We want a robot that drives along supermarket aisles and photographs the shelves, so that staff hear of gaps, wrong prices and misplaced goods the same day.
It works in open stores, among shoppers.

1. Volume: 200 a year. Build cost at most 25,000 dollars each; all tooling together at most 100,000 dollars.
2. Photograph the shelf on one side from the floor up to 2 m, from 0.45 to 0.6 m away, while moving at 0.2 m/s. Store lighting varies, and the pictures must not depend on it.
3. Travel between aisles at 0.5 m/s or more, and turn end for end in an aisle 1.0 m wide.
4. At most 700 mm long and 600 mm wide. Pass under signs at 2.1 m. Mass at most 80 kg.
5. Work four hours on a charge at an average draw of 400 W. Be full again within six hours, with no help from staff.
6. Fit our charging dock. It charges 25.6 V packs at 18 A through three contacts in a row, 30 mm apart and 48 mm above the floor. The middle one is the pilot, and may have to take a docking push of 240 N alone.
7. Floors are hard and sometimes damp, with ramps up to 1:12 and mats up to 6 mm thick. Air is at 10 to 35 °C.
8. Stop before a person ahead. Anyone must be able to stop it by hand. Fingers must not reach moving parts. Shoppers must see and hear it coming.
9. Stay standing when pushed from behind with 250 N at 720 mm height, and sideways with 120 N at 1.5 m.
10. Staff must be able to free a stopped or switched-off robot and push it out of the way.

## Design

## What the aisle and the pushes ask

The tall, narrow outline and the pushes pull against each other. The rear push makes 250 N × 0.72 m = 180 N m, the side push 120 × 1.5 = 180 N m. Heavy things therefore go low.

A first mass sum gives about 92 kg, already over the limit, so I size the drive for that. A 1:12 ramp then asks 92 × 9.81 / 12 = 75 N. Four hours at 400 W take 1,600 Wh.

## Where the mast and the wheels go

| Question | Chosen | Alternative | Why it loses |
|---|---|---|---|
| Seeing 2 m of shelf | seven fixed cameras, 220 mm apart | one camera on a lift | at 0.2 m/s, 0.5 m of shelf passes in 2.5 s; the lift would travel 1.32 m with seven stops in that time |
| Mast | at the shelf side | in the middle | the body's roof is about 0.95 m high; lower cameras would be blind, and the bottom shelves seen only from above |
| Driven axle | near the middle, castors at four corners | 100 mm from the rear end | its front corner sweeps a 1.1 m circle; the middle axle needs 0.76 m |
| Wheel mounting | sprung arms | rigid | at a ramp's foot the castors hold a rigid wheel 9 mm off the floor |
| Large covers | thermoformed | injection moulded | eight large steel tools would use up the tooling money |

The side mast costs balance. The battery sits 33 mm to the other side, and four steel plates, about 1 kg each, hang under the opposite rear corner.

## Grip from a sprung wheel

Each 200 mm wheel hangs on an arm that pivots 130 mm ahead of the axle. The spring has a rate of 4.19 N/mm and is squeezed from 132 to 99 mm, which gives 138 N. It acts at 195 mm from the pivot, so the wheel gets 138 × 195/130 = 207 N, and about 245 N with the arm's weight.

The pivot lies only 45 mm above the floor. Braking or reversing then takes just 45/130 = 0.35 of the brake force off the wheel. At a friction of 0.6 it skids at 0.6 × 245 / (1 + 0.6 × 0.35) = 122 N; damp, at 0.3, at about 67 N.

The arm drops 4° (9 mm) for ramp feet, but rises only 0.75° (1.7 mm). After that the wheel props the body against a side push. Steel runners 8 mm over the floor in front and 10 mm behind catch a forward or backward tip, and clear a 6 mm mat.

## Torque along the drive

| | Value |
|---|---|
| Needed on the ramp, per wheel | 75 N / 2 × 0.1 m = 3.8 N m |
| Controller, rated and peak | 5 and 12 N m |
| Jaw coupling | 12.5 N m |
| Motor and 50:1 gearbox | 13 N m |
| Speed | 3,000/50 = 60 rpm, 0.63 m/s |

Behind the motor adapter only 84 mm is left to the robot's middle. A straight gearmotor with brake and encoder is longer, so the gearboxes are right-angled.

The wheel has its own 20 mm axle in two 6004 bearings, and the coupling passes only torque. With the whole 900 N on one wheel, 38 mm outside the outer bearing, the axle sees 34 N m, or 44 MPa.

## A column that holds cameras still

The spine is a folded aluminium channel, 200 × 120 mm and 2.5 mm thick, bolted to two feet and to the frame up to 784 mm. A 120 N push at 1.5 m makes 86 N m there. Beside their holes, the two front lips carry it at about 8 MPa, so stiffness and joints matter more than strength.

Six lights sit between the cameras and burn steadily at 0.5 A × 21 V = 10.5 W each. A black baffle keeps their light off the lenses. The acrylic window is 1,466 mm long, and each end outgrows the aluminium by 0.85 mm in 25 K. It hangs on 1.5 mm foam tape, which shears.

## Shoppers, spills and fingers

A safety scanner looks out through a 30 mm slot round the body and sees 213°. From 0.63 m/s a stop at 1 m/s² takes 0.2 m; the field must reach 0.6 m, but is still set to 0.4 m. The slot's floor lies above the skirt's rim, so spills run outward, and welded walls shut off the equipment. Air slots there are 6 mm wide, and the fans have wire guards.

A stop button sits on the mast at 1,145 mm, with a key switch below it that resets the stop or frees the brakes. A light band, a front panel and a loudspeaker announce the robot.

## Materials and processes at 200 a year

| Pieces | Material | Process | What it asks of the shape |
|---|---|---|---|
| Shells, hood, mast covers | PC-ABS V0, 3 mm | thermoform, rout | leaning walls, bonded fixings |
| Skirts | ABS, 3 mm | thermoform, rout | the same |
| Ribs, lugs, brows, bezel | PA12 | nylon powder printing | no thin edges |
| Frame, decks, spine | 5052-H32, 2.5 mm | laser, fold | one thickness, 2.5 mm inner bends |
| Chassis | 6061-T6, 8 mm | laser, drill, tap | flat |
| Swing arms, hangers | 6061-T6 | mill | bores finished in one set-up or jig |
| Axles | C45 | turn, grind | ground bearing seats |
| Castor legs, heat sinks | 6063-T6 | sawn extrusion | constant section |
| Counterweights; runners | S235; S355 | laser; runners folded | flat blanks |
| Cable combs, head, speaker box | PA6; ABS | injection moulding, aluminium tools | draft, few slides |

The cost aim settles the covers and the many small nylon pieces, which need no tools. The combs, 13 to a robot, are worth a mould.

## Bought units and cables

Bought are the 25.6 V, 80 Ah battery, gearmotors, castors, controller, scanner, computers, cameras and sensors. Each camera, ranger and depth sensor gets data and power over one network cable, so twelve slim cables run along the mast in combs. Only the motor leads cross a moving joint, close to the arm's pivot. The battery feeds the power board through a 40 A fuse, and the board fuses the main consumers separately.

## Building and opening it

The chassis gets its nose, controller, castors, drives and counterweights first. Then come the frame with computers and boards, and the battery from behind. The mast is built on a bench, set against its front foot and bolted on. After most of the wiring come the mast covers, skirts, shells and hood; the light bands, front panel, display, stop button and key switch are connected as their covers go on.

The hood comes off after two screws, reached through its vents; the display's lead is long enough to stay plugged in. A battery change is slow: hood, rear shell and rear skirt must come off.

## Check against the brief

1. Cost: not costed; the build, against 25,000 dollars, and the tooling, against 100,000, must be before release. Thermoforming, folded sheet and tool-free nylon pieces serve it.
2. Pictures: to be tested, also under changing store lighting. At 0.45 m the top camera, tilted up 10°, needs 29° more above its axis to reach 2 m. With the 6 mm lens that takes a sensor about 6.6 mm tall.
3. Speed and turning: met, 0.63 m/s against 0.5, and a 0.76 m circle in a 1.0 m aisle.
4. Size: met, 625 × about 542 × 1,900 mm against 700 × 600 × 2,100. Mass: **missed**, about 92 kg. The battery alone is 22 kg. A lighter robot falls sooner; can you accept 92 kg, and a little more for the changes below?
5. Run time: met on paper, 2,048 Wh for 1,600. Recharge: met by estimate; 62.5 Ah at 18 A, less about 4 A for what stays on, takes 4.5 h. Docking without staff: to be tested.
6. Dock: the contacts' places are met, 30 mm apart and 48 mm up, with the pilot in the middle. Both drives at peak push with 2 × 12 / 0.1 = 240 N; the nose is to be tested at that load.
7. Ramps: 75 N against 100 N rated leaves 25 N for rolling resistance, which is to be measured. In reverse the rear runner clears a ramp's foot by only about 0.5 mm. At a crest the wheels rise only 1.7 of the 9 mm, so the body rocks over them. Both are to be tested. Mats: backing over 6 mm takes an estimated 220 N, just within the 244 N of dry grip, to be tested; **missed** on a damp floor. Mats are therefore marked in the robot's map and crossed only forwards, when driving presses the wheels down. Damp, they still can't climb a square 6 mm edge from rest: it asks for a friction of tan 20° = 0.36, not 0.3. A run-up or bevelled mats are to be worked out, then tested damp. Temperature: to be tested.
8. Stopping ahead: to be tested. Down a damp 1:12 ramp the grip leaves only (134 − 75) N / 92 kg = 0.64 m/s², so a stop takes 0.31 m. The 0.4 m field now set leaves just 0.09 / 0.63 = 0.14 s for response and measuring error; it must grow to 0.6 m, which leaves 0.29 / 0.63 = 0.46 s, at the cost of more stops. Guarding behind: **missed**. Nothing safety-rated looks there, so reversing is held to 0.3 m. The rear skirt needs a pressure-sensitive edge that stops the drives, led round both corners, which swing out unwatched in a turn; length has 75 mm to spare. The edge's profile and its way into the stop circuit are to be worked out. Stop button: fitted, but on the mast's rear face near the shelf; reach from the front and the aisle side is to be tested, and a second button added if it fails. Sight of the lights, loudness and finger access: to be tested.
9. Rear push: an estimated 193 N m against 180, to be tested. Side push: **missed**, it falls at an estimated 106 N toward the mast. It also starts to rock at about 38 N, the price of putting weight on sprung wheels. The mast-side wheel and castors, and the skirt round them, must stand (1.1 × 180 − 106 × 1.5) / 902 = 0.043 m farther out, which leaves nearly a tenth in hand; width has 58 mm to spare, and the push is then to be tested. Their room under the mast is to be worked out.
10. Freeing by key: the brakes open while the battery is live, and the push it then takes is to be tested; **missed** with a cut-off pack or a blown main fuse. Both brakes need a hand release within reach from outside; its room is to be worked out.

The model below doesn't have the wider stance, the rear edge, the brake release or the 0.6 m field yet. It can't be released until these four are done, damp mats are solved, the costs and tests meet the brief, and you have accepted the mass.

design.py (build123d, millimetres) builds the pieces and their assembly, and ends with product, the parts list, where each made piece names the folder of its shop programs. Its other words: bodies: what moves as one, the first standing still; joins: how the copies of a body hold; joints: a tree, each at 0 in the pose drawn; stops: copies that meet at the end of a range; rolls: how it runs on the floor; springs: their two ends; order: each copy with the way it comes from, and how far; show: about six seconds of the product at work; along: threaded on before the wire is fixed; yearly: how many are made in a year; spec: the ratings, loads, sizes and flows of such a product; drives: what moves each axis; harnesses: wires and cables with their ends, holds and runs, cut to length. Part 1 of 4:

FILE: design.py
"""Shelf-scanning robot: a sprung two-wheel base on four castors, and a fixed mast of cameras and lights.

It drives toward -x. The mast stands at +y and looks at the shelf."""

import functools
import math

from build123d import *


MIN, MID, MAX = Align.MIN, Align.CENTER, Align.MAX
ABOVE, BELOW = (MID, MID, MIN), (MID, MID, MAX)
CUT, KEEP = Mode.SUBTRACT, Mode.INTERSECT
FORE, AFT, LEFT, RIGHT, UP, DOWN = (-1, 0, 0), (1, 0, 0), (0, -1, 0), (0, 1, 0), (0, 0, 1), (0, 0, -1)
BOTH = (-1, 1)

# ---- Body covers
WALL, SEAM, GLUE, MOULD_DRAFT = 3, 1.6, 0.1, 1
END_CROWN = 2200  # radius of the front and rear walls in plan
SPLIT_SIDE, WHOLE_SIDE = (5000, 1.3), (2500, 0)  # side walls in plan: radius, draft at the seam
# rows: height, reach in front, reach behind, half width, corner radius in front and behind
SKIRT_ROWS = [(48, 296, 262, 248, 98, 68), (66, 304, 290, 255, 104, 74), (100, 306, 310, 258, 106, 78), (150, 306, 318, 259, 106, 79), (200, 304, 319, 259, 106, 79), (252, 300, 318, 258, 105, 79)]
BODY_ROWS = [(297, 295, 315, 254, 102, 78), (470, 274, 294, 242, 95, 70), (645, 250, 270, 224, 86, 64)]
HOOD_ROWS = [(649, 249, 269, 223, 86, 64), (820, 224, 242, 203, 76, 66), (1000, 195, 204, 180, 64, 64)]
MIDDLE = 10  # x midway between the front and rear walls
ROOF = [(-270, 832), (0, 953), (280, 954)]  # x, z along the hood's crest
ROOF_CROWN, ROOF_EDGE = 3000, 24
BAND_Z, BAND_T, BAND_W = 281.9, 15, 27
STRIP_SLOT, STRIP_T, STRIP_LEAD = (10, 20.5), 2.5, (105, -231)  # the slot's walls, measured in from the shell's face
SLOT_FLOOR_Z = 250  # its top lies above the skirt's rim, so that spills run off outward
SLOT_LEDGE, SLOT_SIDE, OPTICS_WAY, KERB_END = 7, -197, 40, -216
SLOT_WALLS = {"left": [(KERB_END, -OPTICS_WAY), (-160, SLOT_SIDE), (-SEAM / 2, SLOT_SIDE)], "right": [(-156, 238), (KERB_END, OPTICS_WAY)],
              "rear": [(SEAM / 2, SLOT_SIDE), (180, SLOT_SIDE), (215, -162), (215, 150), (105, 238)]}  # outer faces in plan
SLOT_WALL_BEND, SLOT_WALL_Z, SLOT_WALL_STEP = 17, (SLOT_FLOOR_Z + WALL, BAND_Z - 1, 296), 212  # beyond this y they are low, and pass under the light band
AIR_SLOT, AIR_PITCH = 6, 10
CASTOR_RELIEF = (-165, 135, 61)  # where it ends on the side and in front, and its top
PANEL_Z, PANEL, PANEL_T, PANEL_PLAY = 470, (236, 132, 24), 4, 0.4
BROW_Z, BROW_HALF = 612, 112
BROW = [(-11, -1), (-10, 11), (-7, 16), (-3, 17), (2, 14), (20, -1)]  # height, how far it stands out
BROW_CORE = [(-8.5, -3), (-8, 10), (-5.5, 14), (-3, 15), (1, 12), (19, -3)]
EYE, BODY_EYE, EYE_Z = (30, 22, 6), (30, 32, 8), 584  # openings for the depth sensors
EYE_TILT = 30  # the two in the body watch the floor from 0.2 m outside the skirt
VENT_H, END_VENT, SIDE_VENT = 10, (-118, 118), (-116, 190)
VENT_SHIELD_X, VENT_SHIELD_Z, VENT_SHIELD_GAP, HOOD_SCREW_Z, TAB_T = -210, (628, 670), 12, 652, 4
DOOR_AT, DOOR = (33, 754), (110, 48, 4)
DOOR_TAIL, DOOR_ROD, DOOR_PLAY, MAGNET = 28, (5, 58), 0.25, (5, 3)
POCKET_AT, POCKET = (166, 128), (132, 48, 4)
POCKET_PLAY = 0.7  # a side, for the scatter of the formed skirt; the pocket's flange closes the gap from behind
OVAL_AT, OVAL = (122, 36), (36, 18)
SCREEN_Z, SCREEN = 820, (204, 118, 10)
SEAM_SCREW_X, SEAM_SCREW_Z = -17, (365, 474, 583)

# ---- Mast covers and head, about the mast's own middle
MAST_X = -25
MAST_HALF, MAST_IN, MAST_OUT, LOWER_OUT = 126, 115, 282.5, 280.5
MAST_R_IN, MAST_R_OUT, MAST_RIDGE, DRAFT, MAST_GAP = 48, 16, 3, 1.3, 2.6
MAST_FOOT, MAST_SPLIT, MAST_TOP, CAP_H = 60, 855, 1778, 10
LOWER_EDGE, LOWER_LEAN = 250, 5  # the lower cover's edges follow the body's side
MAST_SCREW_X, MAST_SCREW_Z = 19, (1130, 1380, 1630)
MAST_BROW_Z, MAST_EYE = 1400, (243, 1377)
MAST_BROW_WRAP = (24, 10)  # how far it reaches round the inner and the outer corner, to blunt ends instead of feather edges
MAST_BROW_EDGE = [(120, 11), (140, 14), (268, 17), (280, 14)]  # y, height of its upper edge, which keeps a land of about 1 mm
GRILLE_X, GRILLE_Z, GRILLE_PITCH, GRILLE_COUNT, GRILLE_D = 26, 1723, 5, (5, 16), 3
WINDOW_HALF, WINDOW_R, WINDOW_Z = 70, 16, (240, 1690)
HEAD_X, HEAD_Y, HEAD_W, HEAD_H, HEAD_LIP, HEAD_SWEEP, HEAD_GLASS = (-44, 34, 105), 209, 78, 112, 8, 64, 2
SENSOR_NOSE, APERTURE, APERTURE_X, MASK_T, MASK_GAP = 26, 10, 6.5, 1.5, 1

# ---- Chassis and running gear
SHEET = 2.5  # folded aluminium; the inner bend radius is one thickness
CHASSIS_Z, CHASSIS_T = 200, 8
UNDER = CHASSIS_Z - CHASSIS_T
WHEEL_D, WHEEL_W, TREAD, TRACK = 200, 40, 7, 420
HUB_BOSS, HUB_RIM, HUB_WEB, HUB_KEYWAY, HUB_HOLES = 44, 6, 8, 2.8, (6, 108, 34)  # holes: count, circle, diameter
TREAD_KEY = (5, 2)  # ring groove in the knurled rim
AXLE_Z, WHEEL_Y = WHEEL_D / 2, (TRACK - WHEEL_W) / 2
BEARING, SPACER_BORE = (20, 42, 12), 20.2  # 6004
ARM_Y, ARM_T, ARM_NECK, ARM_STEP, ARM_TAIL, ARM_LIP, ARM_BORE = 140, 42, 30, -60, (70, 90), 4, 36  # tail: heights of its faces
END_FLOAT = 0.2  # of the bearings' outer rings, between the arm's lip and the adapter
PIVOT_X, PIVOT_Z, PIVOT_D, BUSH_D, SPRING_X = -130, 45, 12, 18, 65  # the pivot lies low, so that braking takes little load off the wheel
DROOP, BUMP = 4, 0.75  # degrees: the wheel follows a dip of 9 mm, but gives only 1.7 mm before it props the robot against a side push
ARM_SCREWS = [(x, y) for x in (-33, 33) for y in (-19, 19)]
ADAPTER_L, ADAPTER_D, ADAPTER_FLANGE, SINK_M5 = 56, 66, (88, 12), (9, 6)
GEAR_SIDE, GEAR_PILOT, GEAR_SHAFT, GEAR_PCD = 60, 40, 14, 52  # face of a 60 mm gearhead
COUPLING_D, COUPLING_HUB, COUPLING_GAP = 30, 18.5, 13
AXLE_Y, AXLE_COLLAR, AXLE_END = 120.5, 26, 229
WHEEL_KEY, COUPLING_KEY = (6, 28, 3.5, 210), (5, 12, 3, 130)  # DIN 6885 A: width, length, depth, middle
HANGER, HANGER_GAP, HANGER_THROAT = (40, 60, UNDER - PIVOT_Z + 18), 36.4, 110
PIN_GROOVE, AXLE_GROOVE = (11.5, HANGER[1] + 0.2, 1.1), (19, ARM_Y + ARM_LIP - AXLE_Y, -1.3)  # DIN 471: diameter, flank beside the held part, width
SPRING_WIRE, SPRING_OD, SPRING_COILS, SPRING_FREE = 3, 30, 10, 132  # 245 N on each wheel, 190 N in a 6 mm dip: the treads bear the peak torque both ways
SEAT_D, SEAT_BORE, SEAT_FLANGE, SEAT_H = 22, 18, 3, 8
SPRING_Y, SPRING_Z = ARM_Y + ARM_T / 2, ARM_TAIL[1] + SEAT_FLANGE
GUIDE_D, GUIDE_STEM, GUIDE_BUMP, GUIDE_L = 22, 10, 91.3, 136.6
CASTORS = [(x, s * y) for x, y in ((-240, 172), (186, 182)) for s in BOTH]  # as far out as the skirt lets them swivel
CASTOR_D, CASTOR_W, CASTOR_H, CASTOR_TRAIL, CASTOR_PLATE, CASTOR_HOLES = 65, 22, 85, 22, (60, 60, 6), (48, 48)
LEG_WALL, LEG_BOSS = 3, 15
RUNNER_T, RUNNER_BEND, RUNNER_Y = 6, 14, 58  # y from the castor's axis
RUNNER_TIPS, RUNNER_CLEAR = (-285, 284), (8, 10)  # x and height over the floor, in front and behind
WEIGHT_T, WEIGHT_COUNT, WEIGHT_CORNER = 10, 4, (118, -138)
WHEEL_WELL, WELL_H, WHEEL_WAY = (128, 50, 8), 14, 90
SKIRT_GUARD, SKIRT_GUARD_T, SKIRT_GUARD_TAB = (115, -242, 72), 4, 40  # half length, outer face, lower edge
RIB_Y, RIB_FOOT, RIB_REACH, RIB_HOLE, CLIP_X = 78, 62, 40, 9, 32
NOSE_X, NOSE_Z, CONTACT_Z, CONTACT_Y, DOCK_T = -277.5, 90, 48, (-30, 0, 30), 14
RING_SEAT = DOCK_T + 4.7
SCANNER_X, FENDER_H, NOSE_HOLE, DOWEL_HOLE, PLUG_HOLE = -228, 22, 20, 5.97, 18

# ---- Frame and equipment
FRAME_FRONT, FRAME_REAR, FRAME_HALF, FLANGE, EDGE = -165, 187.5, 150, 26, 16
DECKS = (455, 600, 800)
WALL_WINDOW_W, WALL_WINDOWS = 170, ((240, 415), (470, 565), (608, 742))  # in the right wall, where the spine doubles it
RAIL_Z, RAIL_REACH, LUG_Y, STUD_Y, STUD_Z, LUG_REACH = 622, 70, 70, 105, 662, 22
LUG_HOLE, STUD_BALL, STUD_PAD = 7, 7.6, (48, 44, 3)
BATTERY, BATTERY_Y, BATTERY_PLAY, HANDLE_Z = (330, 175, 222), -33, 2, 190
RAIL_ANGLE, SLIDE_STRIP = (20, 3, 280), (400, 25, 3)
DAM_T, DAM_OPENING, DAM_LEAD_Y, DAM_LEAD_Z = 15, (118, 765), -158, (350, 430, 490, 665)  # opening: half width, top
PAD, BATTERY_DOOR_T = (150, 30, 15), 4
FAN_Z, FAN, MAST_FAN = (520, 700), (120, 105), (60, 50)  # side, hole pitch
GUARD_WIRE, GUARD_GAP = 1.6, 8
COMPUTER_X, COMPUTER, COMPUTER_HOLES = -30, (220, 200), ((170, 218), (120, 218))  # both draw out between the walls' rear flanges
SPEAKER_BOX, SPEAKER_X = (140, 100, 55), -25
VOLTS, LIGHT_VOLTS = 25.6, 21
BOARD_T, BOARD_CORNER, STANDOFF, THERMAL_PAD = 1.6, 3, 10, 0.5
LIGHT_LINK_X, PANEL_PLUG_X, ISOLATOR_PADS = 56, 80, [(75.5, y) for y in (-10, -24)]
POWER_BOARD, SIGNAL_BOARD, MAST_BOARD, LIGHT_BOARD, PANEL_BOARD = (200, 130), (110, 80), (130, 210), (140, 46), (200, 96)
BOARD_HOLES = {
    POWER_BOARD: [(x, y) for x in (-94, 0, 94) for y in (-59, 59)],
    SIGNAL_BOARD: [(x, y) for x in (-50, 50) for y in (-35, 35)],
    MAST_BOARD: [(x, y) for x in (-60, 60) for y in (-90, 0, 90)],
    LIGHT_BOARD: [(-65, -6), (0, 6), (65, -6)],
    PANEL_BOARD: [(x, y) for x in (-94, 94) for y in (-42, 42)],
}

# ---- Inside the mast
SPINE_HALF, SPINE_FACE, SPINE_TOP, LIP_X = 100, 270, 1770, 84
WEB = FRAME_HALF + SHEET
FOOT_ANGLE, FOOT_Y, FOOT_HOLE = (50, 6, 72), 196, 10
CAMERA_Z, CAMERA_PITCH, CAMERA_Y, CAMERA_SIDE, CAMERA_HOLES = 320, 220, 222, 29, 16
CAMERA_TILTS = (-18, -12, -8, 0, 0, 0, 10)
CAMERAS = [CAMERA_Z + k * CAMERA_PITCH for k in range(7)]
LIGHTS = [z + 100 for z in CAMERAS[:-1]]
RANGERS = (265, 1585)
SINK_Y, SINK_H, SINK_BASE, SINK_DEEP = 254, 50, 8, 20
SINK_PLAY = 0.5  # at each end; the screws draw the spine's flanges in
SINK_HALF = SPINE_HALF - SHEET - SINK_PLAY
BAFFLE_T, TAPE_T, WINDOW_T, GASKET_T, WINDOW_LAP, LIGHT_OPENING = 1.2, 1.5, 3, 3, 8, (136, 72, 8)
LANES, LANE_Y, COMB_Z = (-80, -64, -48, -32, 32, 48, 64, 80), 174, (395, 505, 615, 725, 905, 1015, 1110, 1226, 1290, 1390, 1500, 1612, 1680)
PATCH_D, COMB_THROAT, COMB_FINGER = 4, 3.4, 9
PORT_ROWS, CABLE_SLOT = (12, 30), (68, 40, 8)
STOP_AT, KEY_AT, STOP_HOLE = (232, 1145), (224, 1028), 22.3  # IEC 60947-5-1 panel holes; the key resets the stop and frees the brakes

# ---- Fasteners
CLEAR = {3: 3.4, 4: 4.5, 5: 5.5, 6: 6.6, 8: 9}
CLINCH = {4: (5.4, 7.9, 2), 5: (6.4, 8.7, 2), 6: (8.7, 11, 4)}  # hole, body, height
STANDOFF_D = {3: 4.2, 4: 7.1}
THICK_WASHER = {4: 1.6, 5: 2}  # DIN 7349
RIVET_HOLE, PILOT, SINK_M6, DRIVER_HOLE = 4.1, 2.3, 13.44, 12


# ======== Shapes that several pieces share

def site(x, y, z, way=UP, across=None):
    """A place whose z axis points along way."""
    return Location(Plane((x, y, z), x_dir=across or (RIGHT if abs(way[0]) == 1 else AFT), z_dir=way))


def grid(dx, dy):
    return [(sx * dx / 2, sy * dy / 2) for sx in BOTH for sy in BOTH]


def spread(at, points, z=0):
    return [at * Pos(x, y, z) for x, y in points]


def behind(sites, depth):
    """The same places seen from the far side of a stack."""
    return [at * Pos(0, 0, -depth) * Rot(180, 0, 0) for at in sites]


def within(frame, sites):
    return [frame.inverse() * at for at in sites]


def each(frames, sites):
    return [frame * at for frame in frames for at in sites]


def drill(sites, d, depth=12, lead=1):
    with Locations(*[at * Pos(0, 0, lead) for at in sites]):
        Cylinder(d / 2, depth + lead, align=BELOW, mode=CUT)


def tap(sites, d, pitch, depth):
    """Blind threads, drilled three pitches deeper."""
    drill(sites, d, depth)
    drill(sites, round(d - pitch + 0.01, 1), depth + 3 * pitch)


def block(x, y, z, mode=Mode.ADD):
    with Locations((min(x), min(y), min(z))):
        Box(abs(x[1] - x[0]), abs(y[1] - y[0]), abs(z[1] - z[0]), align=(MIN, MIN, MIN), mode=mode)


def outline(*corners):
    """A polygon; a third number rounds that corner."""
    area = sum(a[0] * b[1] - a[1] * b[0] for a, b in zip(corners, corners[1:] + corners[:1]))
    with BuildSketch() as shape:
        Polygon(*[c[:2] for c in (corners if area > 0 else corners[::-1])], align=None)
        for x, y, r in (c for c in corners if len(c) > 2):
            fillet(shape.vertices().sort_by_distance((x, y, 0))[0], r)
    return shape.sketch.face()


def rounded(w, h, r, at=(0, 0), grow=0):
    return outline(*[(at[0] + sx * (w / 2 + grow), at[1] + sy * (h / 2 + grow), max(r + grow, 1)) for sx, sy in ((-1, -1), (1, -1), (1, 1), (-1, 1))])


def along_x(shape, x0, x1, mode=Mode.ADD):
    """Extrudes a shape drawn in y and z."""
    extrude(Plane.YZ.offset(x0) * shape, x1 - x0, dir=AFT, mode=mode)


def along_y(shape, y0, y1, mode=Mode.ADD):
    """Extrudes a shape drawn in x and z."""
    extrude(Plane.XZ.offset(-y0) * shape, y1 - y0, dir=RIGHT, mode=mode)


def along_z(shape, z0, z1, mode=Mode.ADD):
    extrude(Plane.XY.offset(z0) * shape, z1 - z0, dir=UP, mode=mode)


def turned(*corners, mode=Mode.ADD):
    """Revolves radii and heights about z."""
    revolve(Plane.XZ * outline(*corners), Axis.Z, mode=mode)


def folded(*line, t=SHEET, r=None):
    """The section of a bent sheet; it lies left of the line."""
    points, r = [Vector(p) for p in line], r or t
    ways = [(b - a).normalized() for a, b in zip(points, points[1:])]
    left = [Vector(-w.Y, w.X) * t for w in ways]
    near, far = [line[0]], [tuple(points[0] + left[0])[:2]]
    for k, p in enumerate(points[1:-1]):
        outer = ways[k].cross(ways[k + 1]).Z > 0
        near.append((p.X, p.Y, r + t if outer else r))
        far.append((*tuple(p + (left[k] + left[k + 1]) / (1 + ways[k].dot(ways[k + 1])))[:2], r if outer else r + t))
    return outline(*near, line[-1], tuple(points[-1] + left[-1])[:2], *far[::-1])


def plan(front, rear, half, r_front, r_rear, inset=0, side=SPLIT_SIDE):
    """The body in plan: four crowned walls and four round corners."""
    crown, draft = side

    def quarter(reach, r):
        a, b = Vector(reach - END_CROWN, 0), Vector(0, half) - Vector(0, crown).rotate(Axis.Z, -draft)
        ra, rb, d = END_CROWN - r, crown - r, (b - a).length
        along, u = (ra * ra - rb * rb + d * d) / (2 * d), (b - a) / d
        c = a + u * along + Vector(-u.Y, u.X) * math.sqrt(ra * ra - along * along)
        corner = [c + way.normalized() * (r - inset) for way in (c - a, Vector(1, 1), c - b)]
        return [*corner, b + ((corner[2] + Vector(0, half)) / 2 - b).normalized() * (crown - inset)]

    right = [*[(p.X, p.Y) for p in quarter(rear, r_rear)], (0, half - inset), *[(-p.X, p.Y) for p in quarter(front, r_front)[::-1]]]
    if not draft:
        right = right[:3] + right[4:5] + right[6:]
    ring = [*right, (inset - front, 0), *[(x, -y) for x, y in right[::-1]], (rear - inset, 0), right[0]]
    return Face(Wire([Edge.make_three_point_arc(*ring[k:k + 3]) for k in range(0, len(ring) - 1, 2)]))


def lofted(rows, inset, side=SPLIT_SIDE):
    """A smooth body through rows; inset gives the room inside a wall of that thickness."""
    skin = lofted(rows, 0, side) if inset else None
    with BuildPart() as body:
        for k, (z, front, rear, half, *radii) in enumerate(rows):
            start = (1, 1, z + (-0.1 if k else 0.1))
            more = [inset / Plane(on_skin(skin, start, way)).y_dir.Z - inset if inset else 0 for way in (FORE, AFT, LEFT)]
            with BuildSketch(Plane.XY.offset(z)):
                add(plan(front - more[0], rear - more[1], half - more[2], *radii, inset, side))
        loft()
    return body.part


@functools.cache
def skirt_form(inset=0):
    return lofted(SKIRT_ROWS, inset)


@functools.cache
def body_form(inset=0):
    return lofted(BODY_ROWS, inset)


@functools.cache
def hood_form(inset=0):
    crest = Edge.make_three_point_arc(*ROOF)
    top = [crest.arc_center + (Vector(p) - crest.arc_center) * (1 - inset / crest.radius) for p in ROOF]
    axis = Axis((0, 0, ROOF[1][1] - ROOF_CROWN), AFT)
    with BuildSketch(Plane.XZ) as side:
        with BuildLine():
            ThreePointArc(*top)
            Polyline(top[2], (top[2].X, 600), (top[0].X, 600), top[0])
        make_face()
    with BuildPart() as body:
        add(lofted(HOOD_ROWS, inset, WHOLE_SIDE))
        revolve(side.sketch.rotate(axis, -8), axis, 16, mode=KEEP)
        fillet(body.faces().sort_by(Axis.Z)[-1].edges(), ROOF_EDGE - inset)
    return body.part


def slope(degrees):
    return math.tan(math.radians(degrees))


def mast_plan(inset=0, lower=False):
    """The mast in plan; the lower cover has no seam, and a flat face."""
    inner = (MAST_HALF - inset, MAST_IN + inset + (MAST_HALF - inset) * slope(MAST_RIDGE), MAST_R_IN - inset)
    x = inner[0] - (LOWER_OUT - inset - inner[1]) * slope(DRAFT)
    outer = (x, (LOWER_OUT if lower else MAST_OUT - x * slope(DRAFT)) - inset, MAST_R_OUT - inset)
    ridge = [] if lower else [(0, MAST_OUT - inset)]
    return outline((0, MAST_IN + inset), inner, outer, *ridge, *[(-c[0], *c[1:]) for c in (outer, inner)])


def on_skin(form, start, way):
    """Where a line from inside meets a cover; z points out of the wall and y up it."""
    point, normal = max(form.find_intersection_points(Axis(start, way)), key=lambda hit: hit[0].dot(Vector(way)))
    return Location(Plane(point, x_dir=Vector(UP).cross(normal), z_dir=normal))


def on_wall(form, start, way):
    """A level place inside a wall; x points into the robot."""
    wall = Plane(on_skin(form, start, way))
    return site(*wall.origin, UP, (-wall.z_dir.X, -wall.z_dir.Y, 0))


def patch(form, outer, inner, sweep, shape, start, end):
    """What lies behind an outline between two depths under a cover's face."""
    with BuildPart() as piece:
        sweep(shape, start, end)
        add(form(outer), mode=KEEP)
        add(form(inner), mode=CUT)
    return piece.part


def vent(start, end):
    z = HOOD_ROWS[0][0]
    return outline((start - 15, z - VENT_H), (end + 15, z - VENT_H), (end - 15, z + VENT_H, 8), (start + 15, z + VENT_H, 8))


def mast_notch(grow=0):
    x, y = MAST_HALF + 1 + grow, MAST_IN - MAST_GAP
    corner = (y + x * slope(MAST_RIDGE), MAST_R_IN + 1)
    return outline((MAST_X - x, 300), (MAST_X - x, *corner), (MAST_X, y, 200), (MAST_X + x, *corner), (MAST_X + x, 300))


def mast_slot():
    """The same notch, seen from the shelf."""
    return rounded(2 * MAST_HALF + 2, 2200, 4, (MAST_X, 0))


def scan_opening(grow=0):
    return rounded(2 * WINDOW_HALF, WINDOW_Z[1] - WINDOW_Z[0], WINDOW_R, (0, sum(WINDOW_Z) / 2), grow)


# ======== Where things sit: frames, and the places of holes and their fasteners

HERE = Location()
ENDS = [HERE, Pos(2 * MIDDLE, 0, 0) * Rot(0, 0, 180)]  # front, rear
MAST = Pos(MAST_X, 0, 0)
AXLES = [site(0, 0, AXLE_Z, LEFT), site(0, 0, AXLE_Z, RIGHT)]  # z runs out along the axle
HANGERS = [Pos(PIVOT_X, s * (ARM_Y + ARM_NECK / 2), UNDER) for s in BOTH]
HANGER_HOLES, PIN_LOCK = grid(24, 40), site(0, 24, -HANGER[2], DOWN)
GEAR_HOLES = grid(*2 * [GEAR_PCD / math.sqrt(2)])
LEGS = [Pos(x, y, CASTOR_H + RUNNER_T) for x, y in CASTORS]
LEG_H = UNDER - CASTOR_H - RUNNER_T
LEG_THREADS = spread(HERE, grid(*CASTOR_HOLES), LEG_H) + behind(spread(HERE, grid(*CASTOR_HOLES)), 0)
LEG_SCREWS = spread(HERE, grid(*CASTOR_HOLES), LEG_H + CHASSIS_T)
HANGER_SCREWS = [at for hanger in HANGERS for at in spread(hanger, HANGER_HOLES, CHASSIS_T)]
GUIDE_SCREWS = [Pos(SPRING_X, s * SPRING_Y, CHASSIS_Z) for s in BOTH]
FENDER = Pos(0, -TRACK / 2, CHASSIS_Z)
FENDER_SCREWS = spread(FENDER, grid(170, 26), SHEET)
WHEEL_COVER = Pos(0, TRACK / 2, CHASSIS_Z)
WHEEL_COVER_SCREWS = spread(WHEEL_COVER, [(s * 38, -35) for s in BOTH], SHEET)
WEIGHT_SCREWS = [site(x, y, UNDER - WEIGHT_COUNT * WEIGHT_T, DOWN) for x, y in ((136, -190), (268, -190))]
SKIRT_GUARD_SCREWS = [site(s * 100, -216, UNDER - SKIRT_GUARD_T, DOWN) for s in BOTH]
SKIRT_CLIPS = [on_wall(skirt_form(WALL + GLUE), (s * CLIP_X, 0, SKIRT_GUARD[2]), LEFT) for s in BOTH]
RIBS = [[on_wall(skirt_form(WALL + GLUE), (0, s * RIB_Y, UNDER), way) for s in BOTH] for way in (FORE, AFT)]
RIB_SCREWS = [[at * Pos(RIB_REACH, 0, CHASSIS_T) for at in pair] for pair in RIBS]
SCANNER = Pos(SCANNER_X, 0, CHASSIS_Z)
SCANNER_SCREWS = [site(SCANNER_X + x, y, UNDER - SHEET * (x < 0), DOWN) for x, y in grid(60, 60)]
CONTROLLER = site(130, 0, UNDER, DOWN)
CONTROLLER_SCREWS = spread(CONTROLLER, grid(100, 156), 3)
DOCK_SCREWS = [site(NOSE_X + SHEET, y, 69, AFT) for y in (-36, -12, 12, 36)]
POSTS = [Pos(s * x, y, SLOT_FLOOR_Z) for s in BOTH for x, y in ((240, -172), (240, 172), (125, -220))]
CHASSIS_BUSHINGS = [Pos(-190, -112, CHASSIS_Z), Pos(206, -132, CHASSIS_Z), Pos(172, -133, CHASSIS_Z), Pos(-190, 112, CHASSIS_Z)]
BATTERY_RAILS = [Pos(MIDDLE, BATTERY_Y + s * (BATTERY[1] / 2 + BATTERY_PLAY), CHASSIS_Z) * Rot(0, 0, 90 - 90 * s) for s in BOTH]
BATTERY_RAIL_SCREWS, KEEPER_SCREWS = ([Pos(x, 12, RAIL_ANGLE[1]) for x in row] for row in ((-90, 0, 90), (-130, 130)))
KEEPERS = [site(COMPUTER_X + s * 90, 0, DECKS[0] - SHEET, DOWN, (0, s, 0)) for s in BOTH]
SLIDE_STRIPS = [Pos(50, BATTERY_Y + s * 60, CHASSIS_Z) for s in BOTH]

WALL_SCREWS = {s: [Pos(x, y, CHASSIS_Z + SHEET) for x in (-70, 10, 92)] for s, y in ((-1, -FRAME_HALF - 14), (1, FRAME_HALF - 17))}
DECK_RIVETS = {-1: [site(x, -FRAME_HALF, -EDGE, LEFT) for x in (-142, 160)], 1: [site(x, FRAME_HALF, -EDGE, RIGHT) for x in (-142, 160)]}
LEVELS = [Pos(0, 0, z) for z in DECKS]
SPINE_SCREWS = [site(MAST_X + s * 56, WEB, -EDGE, RIGHT) for s in BOTH]
FRONT_RIVETS = [site(FRAME_FRONT - SHEET, s * (FRAME_HALF - EDGE), z, FORE) for s in BOTH for z in (310, 410, 540, 760)]
RAIL_SCREWS = [site(FRAME_FRONT - 2 * SHEET, s * (FRAME_HALF - EDGE), RAIL_Z - 14, FORE) for s in BOTH]
DOOR_SCREWS = [site(FRAME_REAR + BATTERY_DOOR_T, s * (FRAME_HALF - EDGE), z, AFT) for s in BOTH for z in (315, 355)]
FANS = [site(FRAME_FRONT - SHEET, 0, z, FORE) for z in FAN_Z]
FRONT_GROMMETS = [site(FRAME_FRONT - SHEET, s * 92, DECKS[0] + 35, FORE) for s in BOTH]
COMPUTER_SCREWS = [spread(Pos(COMPUTER_X, 0, 0), grid(*holes), 3) for holes in COMPUTER_HOLES]
SWITCH = Pos(MAST_X, 15, DECKS[2])
SWITCH_SCREWS = spread(SWITCH, grid(220, 70), 3)
AERIAL = Pos(147, -45, DECKS[2])
WALL_GROMMETS = [site(116, -FRAME_HALF, z, LEFT) for z in (530, 660)]
POWER, SIGNAL = (site(MIDDLE, SHEET - FRAME_HALF - STANDOFF, z, LEFT) for z in (405, 660))
SPEAKER = site(MIDDLE, -FRAME_HALF, 540, LEFT)
SPEAKER_RIVETS = spread(SPEAKER, [(s * (SPEAKER_BOX[0] / 2 + 10), 0) for s in BOTH], SHEET)
SPEAKER_HOLES, SPEAKER_LEAD = grid(63, 63), (site(SPEAKER_X, SPEAKER_BOX[1] / 2, 14, RIGHT), 10)
SPEAKER_UNIT = SPEAKER * Pos(SPEAKER_X, 0, SPEAKER_BOX[2])
SPEAKER_SCREWS = spread(SPEAKER_UNIT, SPEAKER_HOLES, 0.8)
ISOLATOR = site(DOOR_AT[0] + 8, -FRAME_HALF, DOOR_AT[1], LEFT)
ISOLATOR_SCREWS = spread(ISOLATOR, [(-31, 0), (31, 0)], 3)
FUSE = site(FRAME_REAR + BATTERY_DOOR_T, -70, 335, AFT)
FUSE_SCREWS = spread(FUSE, [(0, -21), (0, 21)], 3)

BODY_SENSOR = site(-232, 0, 596, FORE, LEFT) * Rot(EYE_TILT, 0, 0)
CRADLE_SCREWS = [site(-226, s * 31, RAIL_Z - SHEET, DOWN) for s in BOTH]
SENSOR_TOP_HOLES = [site(s * 15, 30, -12, RIGHT) for s in BOTH]
SENSOR_FACE_HOLES = [Pos(s * 15, 21, 0) for s in BOTH]
LUGS = [on_wall(body_form(WALL + GLUE), (0, s * LUG_Y, RAIL_Z), FORE) for s in BOTH]
LUG_SCREWS = [at * Pos(LUG_REACH, 0, 6) for at in LUGS]
STUDS = [on_wall(hood_form(WALL + GLUE), (0, s * STUD_Y, STUD_Z), FORE) for s in BOTH]
STUD_SOCKETS = [at * Pos(LUG_REACH, 0, RAIL_Z - STUD_Z) for at in STUDS]
HOOD_SCREW = site(VENT_SHIELD_X - TAB_T, 0, HOOD_SCREW_Z, FORE)
VENT_SHIELD_RIVETS = [Pos(VENT_SHIELD_X + 15, y, RAIL_Z + SHEET) for y in (-90, 0, 90)]
SEAM_SCREWS = [on_skin(body_form(), (SEAM_SCREW_X, 0, z), LEFT) for z in SEAM_SCREW_Z]
BROW_SCREWS = behind([on_skin(body_form(), (0, s * 90, BROW_Z - 2), FORE) for s in BOTH], WALL)
LAMP = on_skin(body_form(), (0, 0, PANEL_Z), FORE)
LAMP_BOARD = LAMP * Pos(0, 0, -24)
DOOR_CATCH = on_skin(hood_form(), (DOOR_AT[0] + DOOR[0] / 2 - 8, 0, DOOR_AT[1]), LEFT)
DOOR_HINGE = on_skin(hood_form(), (DOOR_AT[0] - DOOR[0] / 2 + DOOR_TAIL, 0, DOOR_AT[1]), LEFT) * Pos(0, 0, -WALL - DOOR_PLAY - DOOR_ROD[0] / 2)
DISPLAY = on_skin(hood_form(), (0, 0, SCREEN_Z), AFT) * Pos(0, 0, -17)
DISPLAY_SCREWS = behind(spread(DISPLAY, grid(120, 132)), 3)

LOWER_COVER = Pos(0, LOWER_EDGE, MAST_FOOT) * Rot(LOWER_LEAN, 0, 0)
LOWER_SCREWS = [site(s * LIP_X, LOWER_OUT, z, RIGHT) for s in BOTH for z in (260, 545, 830)]
UPPER_SCREWS = {s: [site(s * LIP_X, MAST_OUT - (LIP_X - 4) * slope(DRAFT), z, RIGHT) for z in (900, 1250, 1630)] for s in BOTH}
FACE_SCREWS = LOWER_SCREWS + UPPER_SCREWS[-1] + UPPER_SCREWS[1]
BAFFLE_SCREWS = [site(s * LIP_X, SPINE_FACE + BAFFLE_T, z, RIGHT) for s in BOTH for z in (300, 760, 1220, 1680)]
SADDLE_SCREWS = [site(s * MAST_SCREW_X, MAST_IN + MAST_SCREW_X * slope(MAST_RIDGE), 0, (s * slope(MAST_RIDGE), -1, 0), UP) for s in BOTH]
SADDLE_FIXINGS = [site(s * 7, WEB, 0, RIGHT) for s in BOTH]
SADDLES = [Pos(0, 0, z) for z in MAST_SCREW_Z]
FEET = [site(s * SPINE_HALF, FOOT_Y, CHASSIS_Z, UP, (0, -s, 0)) for s in BOTH]
FOOT_BOLTS = [Pos(s * 23, 32, FOOT_ANGLE[1]) for s in BOTH]
FOOT_DOWEL = Pos(0, 36, FOOT_ANGLE[1])
FOOT_SCREWS = [site(s * 21, FOOT_ANGLE[1], 32, RIGHT) for s in BOTH]
STATIONS = [Pos(0, CAMERA_Y, z) for z in (*CAMERAS, *RANGERS)]
OPTICS = [at * Rot(tilt, 0, 0) for at, tilt in zip(STATIONS, (*CAMERA_TILTS, 0, 0))]
BRACKET_RIVETS = [site(-36, FRAME_HALF - CAMERA_Y, s * 11, LEFT) for s in BOTH]
CAMERA_SCREWS = [site(-CAMERA_SIDE / 2 - SHEET, y, 0, FORE) for y in (0, -CAMERA_HOLES)]
LAMPS = [site(0, SINK_Y, z, RIGHT, FORE) for z in LIGHTS]
SINK_SCREWS = [site(s * SPINE_HALF, y, -SINK_BASE / 2, (s, 0, 0)) for s in BOTH for y in (-15, 15)]
COMBS = [site(0, WEB, z, RIGHT, FORE) for z in COMB_Z]
COMB_SCREWS = behind([Pos(s * 72, 0, 0) for s in BOTH], SHEET)
MAST_SENSORS = [site(s * (SPINE_HALF - SHEET), *MAST_EYE, (s, 0, 0), (0, s, 0)) for s in BOTH]
HEAD = Pos(0, HEAD_Y, MAST_TOP + CAP_H)
HEAD_SENSOR = site(HEAD_X[1] + HEAD_GLASS + MASK_GAP + SENSOR_NOSE, HEAD_Y, 1866, FORE, LEFT)
HEAD_SCREWS = spread(HEAD, [(-35, -28), (-35, 28), (4, 0)], 5)
HEAD_RIVETS = [Pos(44, HEAD_Y + s * 19, SPINE_TOP + SHEET) for s in BOTH]
TRAY_GROMMET = Pos(72, HEAD_Y, SPINE_TOP)
TRAY_RIVETS = [site(s * SPINE_HALF, y, SPINE_TOP - EDGE, (s, 0, 0)) for s in BOTH for y in (178, 244)]
LIGHTING = site(0, WEB - STANDOFF, 990, LEFT)
TOP_FAN = site(0, FRAME_HALF, GRILLE_Z, LEFT)
CABLE_SLOTS = [site(s * 54, FRAME_HALF, DECKS[2] + 24, LEFT) for s in BOTH]
WEB_GROMMETS = [site(-80, FRAME_HALF, 965, LEFT), site(56, FRAME_HALF, 1245, LEFT)]


def on_mast_end(side, y, z):
    x = MAST_HALF - (y - MAST_IN - MAST_HALF * slope(MAST_RIDGE)) * slope(DRAFT)
    return site(side * x, y, z, (side, slope(DRAFT), 0), (-slope(DRAFT), side, 0))


STOP, KEY = on_mast_end(1, *STOP_AT), on_mast_end(1, *KEY_AT)
MAST_BROW_SCREWS = {s: behind([on_mast_end(s, y, MAST_BROW_Z - 2) for y in (180, 215)], WALL) for s in BOTH}

# Sockets of the bought units, in their own frames: plug, mouth, way out, way along the pins
PLUGS = {"RJ45": (11.7, 6.6, 13), "USB-C": (8.3, 2.5, 6.5), "XT90": (21, 10, 10), "XT60": (15.5, 8.2, 8), "Micro-Fit 2x6": (18.9, 6.9, 6), "JST XH 4": (12.3, 5.7, 5),
         "JST XH 3": (9.8, 5.7, 5), "JST XH 5": (14.8, 5.7, 5), "pluggable 5.08 2": (10.2, 15, 8), "pluggable 3.81 3": (12.2, 11, 6), "SMA": (4.2, 4.2, 4)}
SOCKETS = {
    "Battery": {"power": ("XT90", (165, 64, HANDLE_Z), AFT, RIGHT), "data": ("JST XH 3", (165, -64, HANDLE_Z + 15), AFT, RIGHT)},
    "Gearmotor": {"motor": ("Micro-Fit 2x6", (-132, 0, 6), AFT, RIGHT)},
    "Motor controller": {"left": ("Micro-Fit 2x6", (-60, 45, 16), FORE, RIGHT), "right": ("Micro-Fit 2x6", (-60, -45, 16), FORE, RIGHT), "nose": ("JST XH 3", (-60, 0, 9), FORE, RIGHT),
                         "power": ("XT60", (60, 22, 16), AFT, RIGHT), "safety": ("JST XH 4", (60, -8, 16), AFT, RIGHT), "bus": ("JST XH 3", (60, 50, 16), AFT, RIGHT),
                         "fields": ("JST XH 5", (-60, -22, 36), FORE, RIGHT)},
    "Laser scanner": {"power": ("JST XH 4", (20, -40, 24), LEFT, AFT), "data": ("RJ45", (20, 40, 22), RIGHT, AFT), "fields": ("JST XH 5", (-18, 40, 24), RIGHT, AFT)},
    "Navigation computer": {"power": ("pluggable 5.08 2", (110, -90, 35), AFT, RIGHT), "bus": ("pluggable 3.81 3", (110, -62, 35), AFT, RIGHT), "drive": ("pluggable 3.81 3", (110, -38, 35), AFT, RIGHT),
                            "rear": ("RJ45", (110, 0, 35), AFT, RIGHT), "link": ("RJ45", (110, 35, 35), AFT, RIGHT), "display": ("USB-C", (110, 65, 35), AFT, RIGHT), "radio": ("SMA", (110, -19, 55), AFT, RIGHT),
                            "front": ("RJ45", (-110, -92, 35), FORE, RIGHT), "scanner": ("RJ45", (-110, 92, 35), FORE, RIGHT), "battery": ("pluggable 3.81 3", (110, -50, 16), AFT, RIGHT)},
    "Vision computer": {"power": ("pluggable 5.08 2", (110, -90, 70), AFT, RIGHT), "link": ("RJ45", (110, 35, 50), AFT, RIGHT), "cameras": ("RJ45", (110, 70, 100), AFT, RIGHT)},
    "Network switch": {"power": ("pluggable 5.08 2", (70, -55, 20), LEFT, AFT), "uplink": ("RJ45", (100, 10, 24), AFT, RIGHT),
                       **{(row, x): ("RJ45", (x, 55, z), RIGHT, AFT) for row, z in zip(("down", "up"), PORT_ROWS) for x in LANES}},
    "Depth sensor": {"data": ("RJ45", (0, -14, -12), LEFT, UP)},
    "Shelf camera": {"data": ("RJ45", (3, -22, 0), LEFT, AFT)},
    "Laser ranger": {"data": ("RJ45", (3, -22, 0), LEFT, AFT)},
    "Display": {"data": ("USB-C", (75, -58, -8), LEFT, AFT)},
}


def up_wall(x, *heights):
    return "Left wall", [site(x, -FRAME_HALF, z, LEFT, UP) for z in heights]


def up_web(x, *heights):
    return "Spine", [site(x, FRAME_HALF, z, LEFT, UP) for z in heights]


# Pairs of slots for cable ties, lane by lane; x runs along the bundle
TIES = {
    "battery": up_wall(166, 480, 612, 712), "supply": up_wall(136, 485, 612, 735), "bus": up_wall(100, 570, 612),
    "upper fan": up_wall(-128, 485, 625), "signal supply": up_wall(-108, 485, 612), "panel": up_wall(-146, 540),
    "lower fan": ("Left wall", [site(-140, -FRAME_HALF, 400, LEFT)]),
    "dock": ("Left wall", [site(-110, -FRAME_HALF, 240, LEFT)]),
    "drive": ("Left wall", [site(135, -FRAME_HALF, 245, LEFT)]),
    "drive bus": ("Left wall", [site(160, SHEET - FRAME_HALF, z, RIGHT, UP) for z in (365, 275)]),
    "scanner supply": ("Front wall", [site(FRAME_FRONT - SHEET, -110, 310, FORE, UP)]),
    "scanner data": ("Front wall", [site(FRAME_FRONT - SHEET, 100, z, FORE, UP) for z in (320, 400)]),
    "display": ("Left wall", [site(151, SHEET - FRAME_HALF, 675, RIGHT, UP)]),
    "top deck": ("Top deck", [site(x, y, 0, UP, RIGHT) for x, y in ((108, -110), (99, 80))]),
    "mast supply": up_web(80, 875), "upper lights": up_web(-74, 1040), "lower lights": up_web(-85, 1065), "stop button": up_web(56, 1175), "mast fan": up_web(36, 1160, 1275, 1425, 1575),
}
TIE_HEIGHT = {"Tie mount": 4.5, "Tie standoff": 16}
TIE_MOUNTS = [site(x, y, UNDER, DOWN, along) for x, y, along in ((-25, -75, AFT), (-25, 75, AFT), (-170, 0, AFT), (-25, 0, AFT), (-200, -72, RIGHT), (228, -78, RIGHT), (-25, 30, AFT), (-135, 70, AFT))]
TIE_STANDOFFS = [[on_skin(body_form(WALL + GLUE), (s * STRIP_LEAD[0], 0, z), LEFT) * Rot(0, 180, 90) for z in (560, 455, 350)] for s in BOTH]


def sockets(unit):
    for plug, mouth, out, row in SOCKETS[unit].values():
        w, h, deep = PLUGS[plug]
        with Locations(site(*mouth, out, row)):
            Box(w + 0.4, h + 0.4, deep + 0.2, align=BELOW, mode=CUT)
            if plug == "RJ45":  # IEC 60603-7, with its notch for the latch
                with Locations((0, h / 2 + 1, 0)):
                    Box(6.2, 3, deep, align=BELOW, mode=CUT)
            if plug.startswith("XT"):
                with GridLocations(w / 2, 0, 2, 1):
                    Cylinder(2, deep + 1, align=BELOW)


def fan_grille(sites, side):
    """Slots behind a fan, too narrow for a finger."""
    pitch, r = GUARD_GAP + 3, side / 2 - 3
    count = (side - 5) // pitch
    for y in (pitch * (k - (count - 1) / 2) for k in range(count)):
        slot = rounded(round(2 * math.sqrt(r * r - (abs(y) + 2) ** 2)), GUARD_GAP, 3, (0, y))
        for at in sites:
            extrude(at * slot, SHEET + 1, both=True, mode=CUT)


def tie_slots(piece):
    with Locations(*[at for host, sites in TIES.values() if host == piece for at in sites]), GridLocations(0, 8, 1, 2):
        Box(6, 3, 2 * SHEET + 1, mode=CUT)


# ======== Body covers

def half_cover(form, side):
    """The front (-1) or rear (1) half of a formed wall, cut back for the mast."""
    add(form())
    add(form(WALL), mode=CUT)
    halve(side)


def halve(side, short=0):
    block((side * (SEAM / 2 + short), -side * 400), (-300, 300), (0, 700), CUT)
    along_z(mast_notch(short), 0, 700, CUT)


def dock_notch():
    z = SKIRT_ROWS[0][0]
    return outline((-62, z - 10), (62, z - 10), (46, z + 10, 6), (-46, z + 10, 6))


def castor_relief(start, way):
    """The front corners are cut up over the castors: seen from the side or the front, from start outward."""
    z, top, far = SKIRT_ROWS[0][0] - 10, CASTOR_RELIEF[2], start + way * 160
    return outline((start - way * 16, z), (far, z), (far, top), (start, top, 6))


def make_front_skirt():
    with BuildPart() as left_relief:
        along_x(castor_relief(-CASTOR_RELIEF[1], -1), -320, -140)
        along_y(castor_relief(CASTOR_RELIEF[0], -1), -280, 0, KEEP)
    with BuildPart() as skirt:
        half_cover(skirt_form, -1)
        add(left_relief.part, mode=CUT)
        along_x(castor_relief(CASTOR_RELIEF[1], 1), -320, -140, CUT)  # the right one runs on to the mast
        along_x(dock_notch(), -320, -250, CUT)
        drill([site(-320, 0, NOSE_Z, FORE)], NOSE_HOLE, 40)
    return skirt.part


def make_rear_skirt():
    with BuildPart() as skirt:
        half_cover(skirt_form, 1)
        along_y(rounded(*POCKET, POCKET_AT), -280, -200, CUT)
    return skirt.part

def make_skirt_pocket():
    """A shallow recess that ramps in toward the rear."""
    x0, x1 = (POCKET_AT[0] + s * (POCKET[0] / 2 - 3) for s in BOTH)
    y0, y1 = (on_skin(skirt_form(), (x, 0, POCKET_AT[1]), LEFT).position.Y for x in (x0, x1))
    with BuildPart() as pocket:
        add(patch(skirt_form, 0, 5, along_y, rounded(*POCKET, POCKET_AT, -POCKET_PLAY), -280, -200))
        add(patch(skirt_form, WALL + GLUE, 8, along_y, rounded(*POCKET, POCKET_AT, 8), -280, -200))
        along_z(outline((x0, y0 - 1), (x1, y1 + 5), (x1, y0 - 5), (x0, y0 - 5)), *(POCKET_AT[1] + s * (POCKET[1] / 2 - 3) for s in BOTH), CUT)
    return pocket.part


def skirt_rib(at):
    """Carries a skirt, and leads a kick into the chassis."""
    low, heel = RIB_FOOT - UNDER, RIB_REACH + 12
    toe = within(at, [on_skin(skirt_form(WALL), (0, at.position.Y, RIB_FOOT), -Plane(at).x_dir)])[0].position.X + 6
    with BuildPart() as rib:
        block((-5, toe), (-20, 20), (low, 0))
        add(at.inverse() * skirt_form(6), mode=CUT)
        along_y(outline((-5, 0), (heel, 0), (heel, -14), (toe, low), (-5, low)), -2.5, 2.5)
        along_y(outline((-5, 0), (heel - 2, 0), (heel + 2, -2), (heel + 2, -12), (-5, -12)), -9, 9)
        add(at.inverse() * skirt_form(WALL + GLUE), mode=KEEP)
        drill([Pos(RIB_REACH, 0, 0)], 6, 10)
    return rib.part


def make_front_skirt_rib():
    return skirt_rib(RIBS[0][0])


def make_rear_skirt_rib():
    return skirt_rib(RIBS[1][0])


def make_skirt_clip():
    """Slides onto the lower edge of the skirt guard, which so holds both skirts flush at their seam and off the wheel."""
    at = SKIRT_CLIPS[0]
    middle, half = SKIRT_GUARD[1] + SKIRT_GUARD_T / 2 - at.position.Y, SKIRT_GUARD_T / 2 + 0.5
    flank = [(half + 1.5, -15), (half, -9), (half, 9), (half + 1.5, 15)]
    with BuildPart() as clip:
        along_y(outline((-5, -8), (middle + 6, -8), (middle + 6, 10), (middle, 10), (middle - 4, 14), (0, 36), (-5, 36)), -15, 15)
        along_z(outline(*[(middle + s * x, s * y) for s in BOTH for x, y in flank]), -1.5, 20, CUT)
        add(at.inverse() * skirt_form(WALL + GLUE), mode=KEEP)
    return clip.part


def bay(inset=0):
    """The equipment bay in plan, at the scanner's height; its front corners leave the scanner 213 degrees."""
    nose, bends = SCANNER_X - OPTICS_WAY, [(*p, SLOT_WALL_BEND + WALL) for name in ("left", "rear") for p in SLOT_WALLS[name][1:-1]]
    with BuildSketch() as shape:
        add(outline((nose, -OPTICS_WAY, 38), (KERB_END, -OPTICS_WAY, 2), *bends, (90, 250), (-150, 250), (KERB_END, OPTICS_WAY, 2), (nose, OPTICS_WAY, 38)))
        if inset:
            offset(amount=-inset)
    return shape.sketch.face()


def slot_floor(side):
    """The dark floor of the scanner's slot; it steadies the skirt's upper rim."""
    rim = section(skirt_form(WALL + GLUE), Plane.XY.offset(SKIRT_ROWS[-1][0] - 0.1), mode=Mode.PRIVATE).bounding_box()
    with BuildPart() as floor:
        along_z(plan(-rim.min.X, rim.max.X, rim.max.Y, *(r - WALL for r in SKIRT_ROWS[-1][4:])), SLOT_FLOOR_Z, SLOT_FLOOR_Z + WALL)
        along_z(bay(SLOT_LEDGE), SLOT_FLOOR_Z, SLOT_FLOOR_Z + WALL, CUT)
        halve(side)
        drill([at * Pos(0, 0, WALL) for at in POSTS], CLEAR[5])
        drill(RIB_SCREWS[side > 0], PLUG_HOLE, 0, 60)
    return floor.part


def make_front_slot_floor():
    return slot_floor(-1)


def make_rear_slot_floor():
    return slot_floor(1)


def slot_wall(name):
    """Solvent-welded onto the slot's floor, it shuts the bay off from hands and spills."""
    line, (foot, low, top) = SLOT_WALLS[name], SLOT_WALL_Z
    with BuildPart() as wall:
        along_z(folded(*line, t=WALL, r=SLOT_WALL_BEND), foot, top)
        for end, before in (line[:2], line[:-3:-1]):
            if end[1] > SLOT_WALL_STEP:
                way = (Vector(end) - Vector(before)).normalized()
                with Locations(site(*end, low, UP, way)):
                    Box(2 * wall_step(end, before), 4 * WALL, top - low, align=ABOVE, mode=CUT)
    return wall.part


def wall_step(end, before):
    """The length of a slot wall's low end."""
    return round(math.dist(end, before) * (end[1] - SLOT_WALL_STEP) / (end[1] - before[1]))


def make_left_slot_wall():
    return slot_wall("left")


def make_right_slot_wall():
    return slot_wall("right")


def make_rear_slot_wall():
    return slot_wall("rear")


def make_optics_kerb():
    """Carries the slot walls on round the scanner, under its beam."""
    z = SLOT_WALL_Z[0]
    with BuildPart() as kerb:
        along_z(bay(), z, z + WALL)
        along_z(bay(SLOT_LEDGE), z, z + WALL, CUT)
        block((KERB_END - GLUE, 300), (-300, 300), (z, z + WALL), CUT)
    return kerb.part


def band(side, outer, inner, z0, z1, short=0):
    with BuildPart() as ring:
        along_z(plan(*BODY_ROWS[0][1:], outer), z0, z1)
        along_z(plan(*BODY_ROWS[0][1:], inner), z0, z1, CUT)
        halve(side, short)
    return ring.part


def light_band(side):
    """The LED strip sticks to the inner wall of the slot and shines outward."""
    with BuildPart() as ring:
        add(band(side, -1, BAND_W, BAND_Z, BAND_Z + BAND_T))
        add(band(side, *STRIP_SLOT, BAND_Z, BAND_Z + BAND_T, 7), mode=CUT)
    return ring.part


def make_front_light_band():
    return light_band(-1)


def make_rear_light_band():
    return light_band(1)


def make_led_strip(side):
    return band(side, STRIP_SLOT[1] - STRIP_T, STRIP_SLOT[1], BAND_Z + 2, BAND_Z + 12, 10)


def slot_roof(side):
    """Stiffens a shell's lower rim; under a push from any side, a tongue comes to bear on the frame. Cooling air passes through slots too narrow for a finger."""
    z = BAND_Z + BAND_T
    front, rear, y, left = FRAME_FRONT - SHEET - 1, FRAME_REAR + BATTERY_DOOR_T + 1, FRAME_HALF + 1, SLOT_SIDE + SLOT_LEDGE
    inlets = [(-258 + 5 * max(k - 10, 0), -218 + 3 * k, s * (50 + k * AIR_PITCH)) for s in BOTH for k in range(15)]
    outlets = [(222, 276, k * AIR_PITCH) for k in range(-18, 19)]
    with BuildSketch() as slots:
        add([rounded(x1 - x0, AIR_SLOT, 2, ((x0 + x1) / 2, at)) for x0, x1, at in (outlets if side > 0 else inlets)])
    with BuildPart() as roof:
        along_z(plan(*BODY_ROWS[0][1:], WALL + 1), z, z + WALL)
        along_z(outline((-152, 300), (-152, y, 4), (-176, y, 4), (-202, 65, 4), (front, 65, 4), (front, -65, 4), (-202, -65, 4), (-172, -y, 4), (-125, -y, 8), (-125, left, 8),
                        (145, left, 8), (145, -y, 8), (rear, -y, 2), (rear, y, 4), (102, y, 4), (102, 300)), z, z + WALL, CUT)
        along_z(slots.sketch, z, z + WALL, CUT)
        drill([Pos(side * STRIP_LEAD[0], STRIP_LEAD[1], z + WALL)], 12)
        halve(side)
    return roof.part


def make_front_slot_roof():
    return slot_roof(-1)


def make_rear_slot_roof():
    return slot_roof(1)


def make_front_shell():
    with BuildPart() as shell:
        half_cover(body_form, -1)
        along_x(rounded(*PANEL, (0, PANEL_Z)), -320, -200, CUT)
        along_x(rounded(*BODY_EYE, (0, EYE_Z)), -320, -200, CUT)
        drill(SEAM_SCREWS, CLEAR[4])
        drill(BROW_SCREWS, CLEAR[3])
    return shell.part


def make_rear_shell():
    with BuildPart() as shell:
        half_cover(body_form, 1)
        along_x(rounded(*BODY_EYE, (0, EYE_Z)), 200, 320, CUT)
        drill(each(ENDS[1:], BROW_SCREWS), CLEAR[3])
    return shell.part


def make_seam_strip():
    """Bonded inside the rear shell; the front shell is screwed to it."""
    with BuildPart() as strip:
        add(patch(body_form, WALL + GLUE, 6, along_y, rounded(54, 270, 6, (-2, SEAM_SCREW_Z[1])), -280, -180))
        with Locations(*behind(SEAM_SCREWS, 4.5)):
            Cylinder(6, 7, align=ABOVE)
        drill(SEAM_SCREWS, 5)
    return strip.part


def ridge(section, z, wall_x, lean, y0, y1, r0, r1, sag):
    """A ridge on a wall that faces -x."""
    sections = []
    for dz, out in section:
        x = wall_x + lean * dz - out
        with BuildSketch(Plane.XY.offset(z + dz)) as level:
            with BuildLine():
                ThreePointArc((x + sag, y0), (x, (y0 + y1) / 2), (x + sag, y1))
                Polyline((x + sag, y1), (wall_x + 70, y1), (wall_x + 70, y0), (x + sag, y0))
            make_face()
            for y, r in ((y0, r0), (y1, r1)):
                fillet(level.vertices().sort_by_distance((x, y, 0))[0], r)
        sections.append(level.sketch.face())
    with BuildPart() as body:
        loft(sections, ruled=True)
    return body.part


def brow(screws, z, wall_x, lean, y0, y1, r0, r1, sag):
    """A hollow ridge with a boss for each screw."""
    with BuildPart() as core:
        add(ridge(BROW_CORE, z, wall_x, lean, y0 + 2, y1 - 2, r0 - 2, r1 - 2, sag))
        drill(screws, 9, 30)
    with BuildPart() as body:
        add(ridge(BROW, z, wall_x, lean, y0, y1, r0, r1, sag))
        add(core.part, mode=CUT)
    return body.part


def make_body_brow():
    wall = Plane(on_skin(body_form(), (0, 0, BROW_Z), FORE))
    with BuildPart() as piece:
        add(brow(BROW_SCREWS, BROW_Z, wall.origin.X, -wall.z_dir.Z / wall.z_dir.X, -BROW_HALF, BROW_HALF, 12, 12, BROW_HALF**2 / (2 * END_CROWN)))
        add(body_form(-0.03), mode=CUT)
        drill(BROW_SCREWS, PILOT, 11)
    return piece.part


def panel_blank(grow, front):
    with BuildPart() as blank:
        with Locations(site(0, 0, -END_CROWN, RIGHT)):
            Cylinder(END_CROWN + front, 200)
            Cylinder(END_CROWN - PANEL_T, 200, mode=CUT)
        along_z(rounded(*PANEL, grow=grow), -20, 10, KEEP)
    return blank.part


def make_light_panel():
    return panel_blank(-PANEL_PLAY, 0)


def make_light_box():
    """The panel board closes its back, and is screwed on from inside the shell."""
    back = within(LAMP, [LAMP_BOARD])[0].position.Z + BOARD_T
    screws = behind(spread(HERE, BOARD_HOLES[PANEL_BOARD], back), 0)
    with BuildPart() as box:
        along_z(rounded(*PANEL, grow=-3), back, 0)
        add(LAMP.inverse() * body_form(4.5), mode=KEEP)
        add(LAMP.inverse() * patch(body_form, WALL + GLUE, 6.5, along_x, rounded(*PANEL, (0, PANEL_Z), 10), -320, -200))
        add(panel_blank(0, 3), mode=CUT)
        along_z(rounded(*PANEL, grow=-5), back + 2, 0, CUT)
        along_z(rounded(PANEL_BOARD[0] - 24, PANEL_BOARD[1] - 8, 4), back, back + 2, CUT)
        with Locations(*screws):
            Cylinder(3.5, 9, align=BELOW)
        drill(screws, PILOT, 10)
    return box.part


def make_shell_lug():
    """Bonded in a jig that takes the cover by its trimmed rim, as all lugs, ribs and studs are; the wide hole takes up what that leaves."""
    with BuildPart() as lug:
        along_y(outline((0, 0), (30, 0), (30, 6), (6, 6, 3), (7, 20), (20 * slope(8.3), 20)), -15, 15)
        drill([Pos(LUG_REACH, 0, 6)], LUG_HOLE)
    return lug.part


def make_hood():
    with BuildPart() as hood:
        add(hood_form())
        add(hood_form(WALL), mode=CUT)
        along_z(mast_notch(), 600, 1000, CUT)
        along_z(oval(), 900, 1000, CUT)
        along_x(vent(*END_VENT), -300, 300, CUT)
        along_y(vent(*SIDE_VENT), -260, -180, CUT)
        along_y(rounded(*DOOR, DOOR_AT), -260, -180, CUT)
        along_x(rounded(*SCREEN, (0, SCREEN_Z)), 200, 300, CUT)
    return hood.part


def oval(grow=0):
    with BuildSketch() as shape:
        with Locations(OVAL_AT):
            SlotOverall(OVAL[0] + 2 * grow, OVAL[1] + 2 * grow)
    return shape.sketch.face()


def make_hood_insert():
    with BuildPart() as insert:
        add(patch(hood_form, 0, 4, along_z, oval(-0.3), 900, 1000))
        add(patch(hood_form, WALL + GLUE, 5.5, along_z, oval(5), 900, 1000))
    return insert.part


def make_hood_door():
    """A push on its front end swings it open over the isolator."""
    with BuildPart() as door:
        add(patch(hood_form, 0, WALL, along_y, rounded(DOOR[0] - 0.8, *DOOR[1:], (DOOR_AT[0] + 0.4, DOOR_AT[1]), -0.8), -260, -180))
        with Locations(DOOR_HINGE):
            Box(DOOR_ROD[0] - 1, DOOR[1] - 2, 4, align=ABOVE)
            Cylinder(DOOR_ROD[0] / 2, DOOR_ROD[1], rotation=(90, 0, 0))
        drill([DOOR_CATCH], MAGNET[0] + GLUE)
    return door.part


def make_door_frame():
    """The hood closes the two seats of the door's rod."""
    r, length = DOOR_ROD[0] / 2 + DOOR_PLAY, DOOR_ROD[1] + 2 * DOOR_PLAY
    with BuildPart() as frame:
        add(patch(hood_form, WALL + GLUE, 11, along_y, rounded(*DOOR, DOOR_AT, 10), -260, -180))
        with Locations(DOOR_HINGE):
            with Locations((-DOOR_TAIL - 1, 0, 0)):
                Box(DOOR[0] - 14, DOOR[1] + 1, 30, align=(MIN, MID, MID), mode=CUT)
            Box(2 * r, length, 6, align=ABOVE, mode=CUT)
            Cylinder(r, length, rotation=(90, 0, 0), mode=CUT)
            with Locations(*[(-r, s * (DOOR[1] / 2 + 1), -4) for s in BOTH]):  # stops of the open door
                Box(8, 14, 9, align=(MIN, MID, MAX))
        drill([DOOR_CATCH], MAGNET[0] + GLUE, WALL + GLUE + MAGNET[1])
    return frame.part
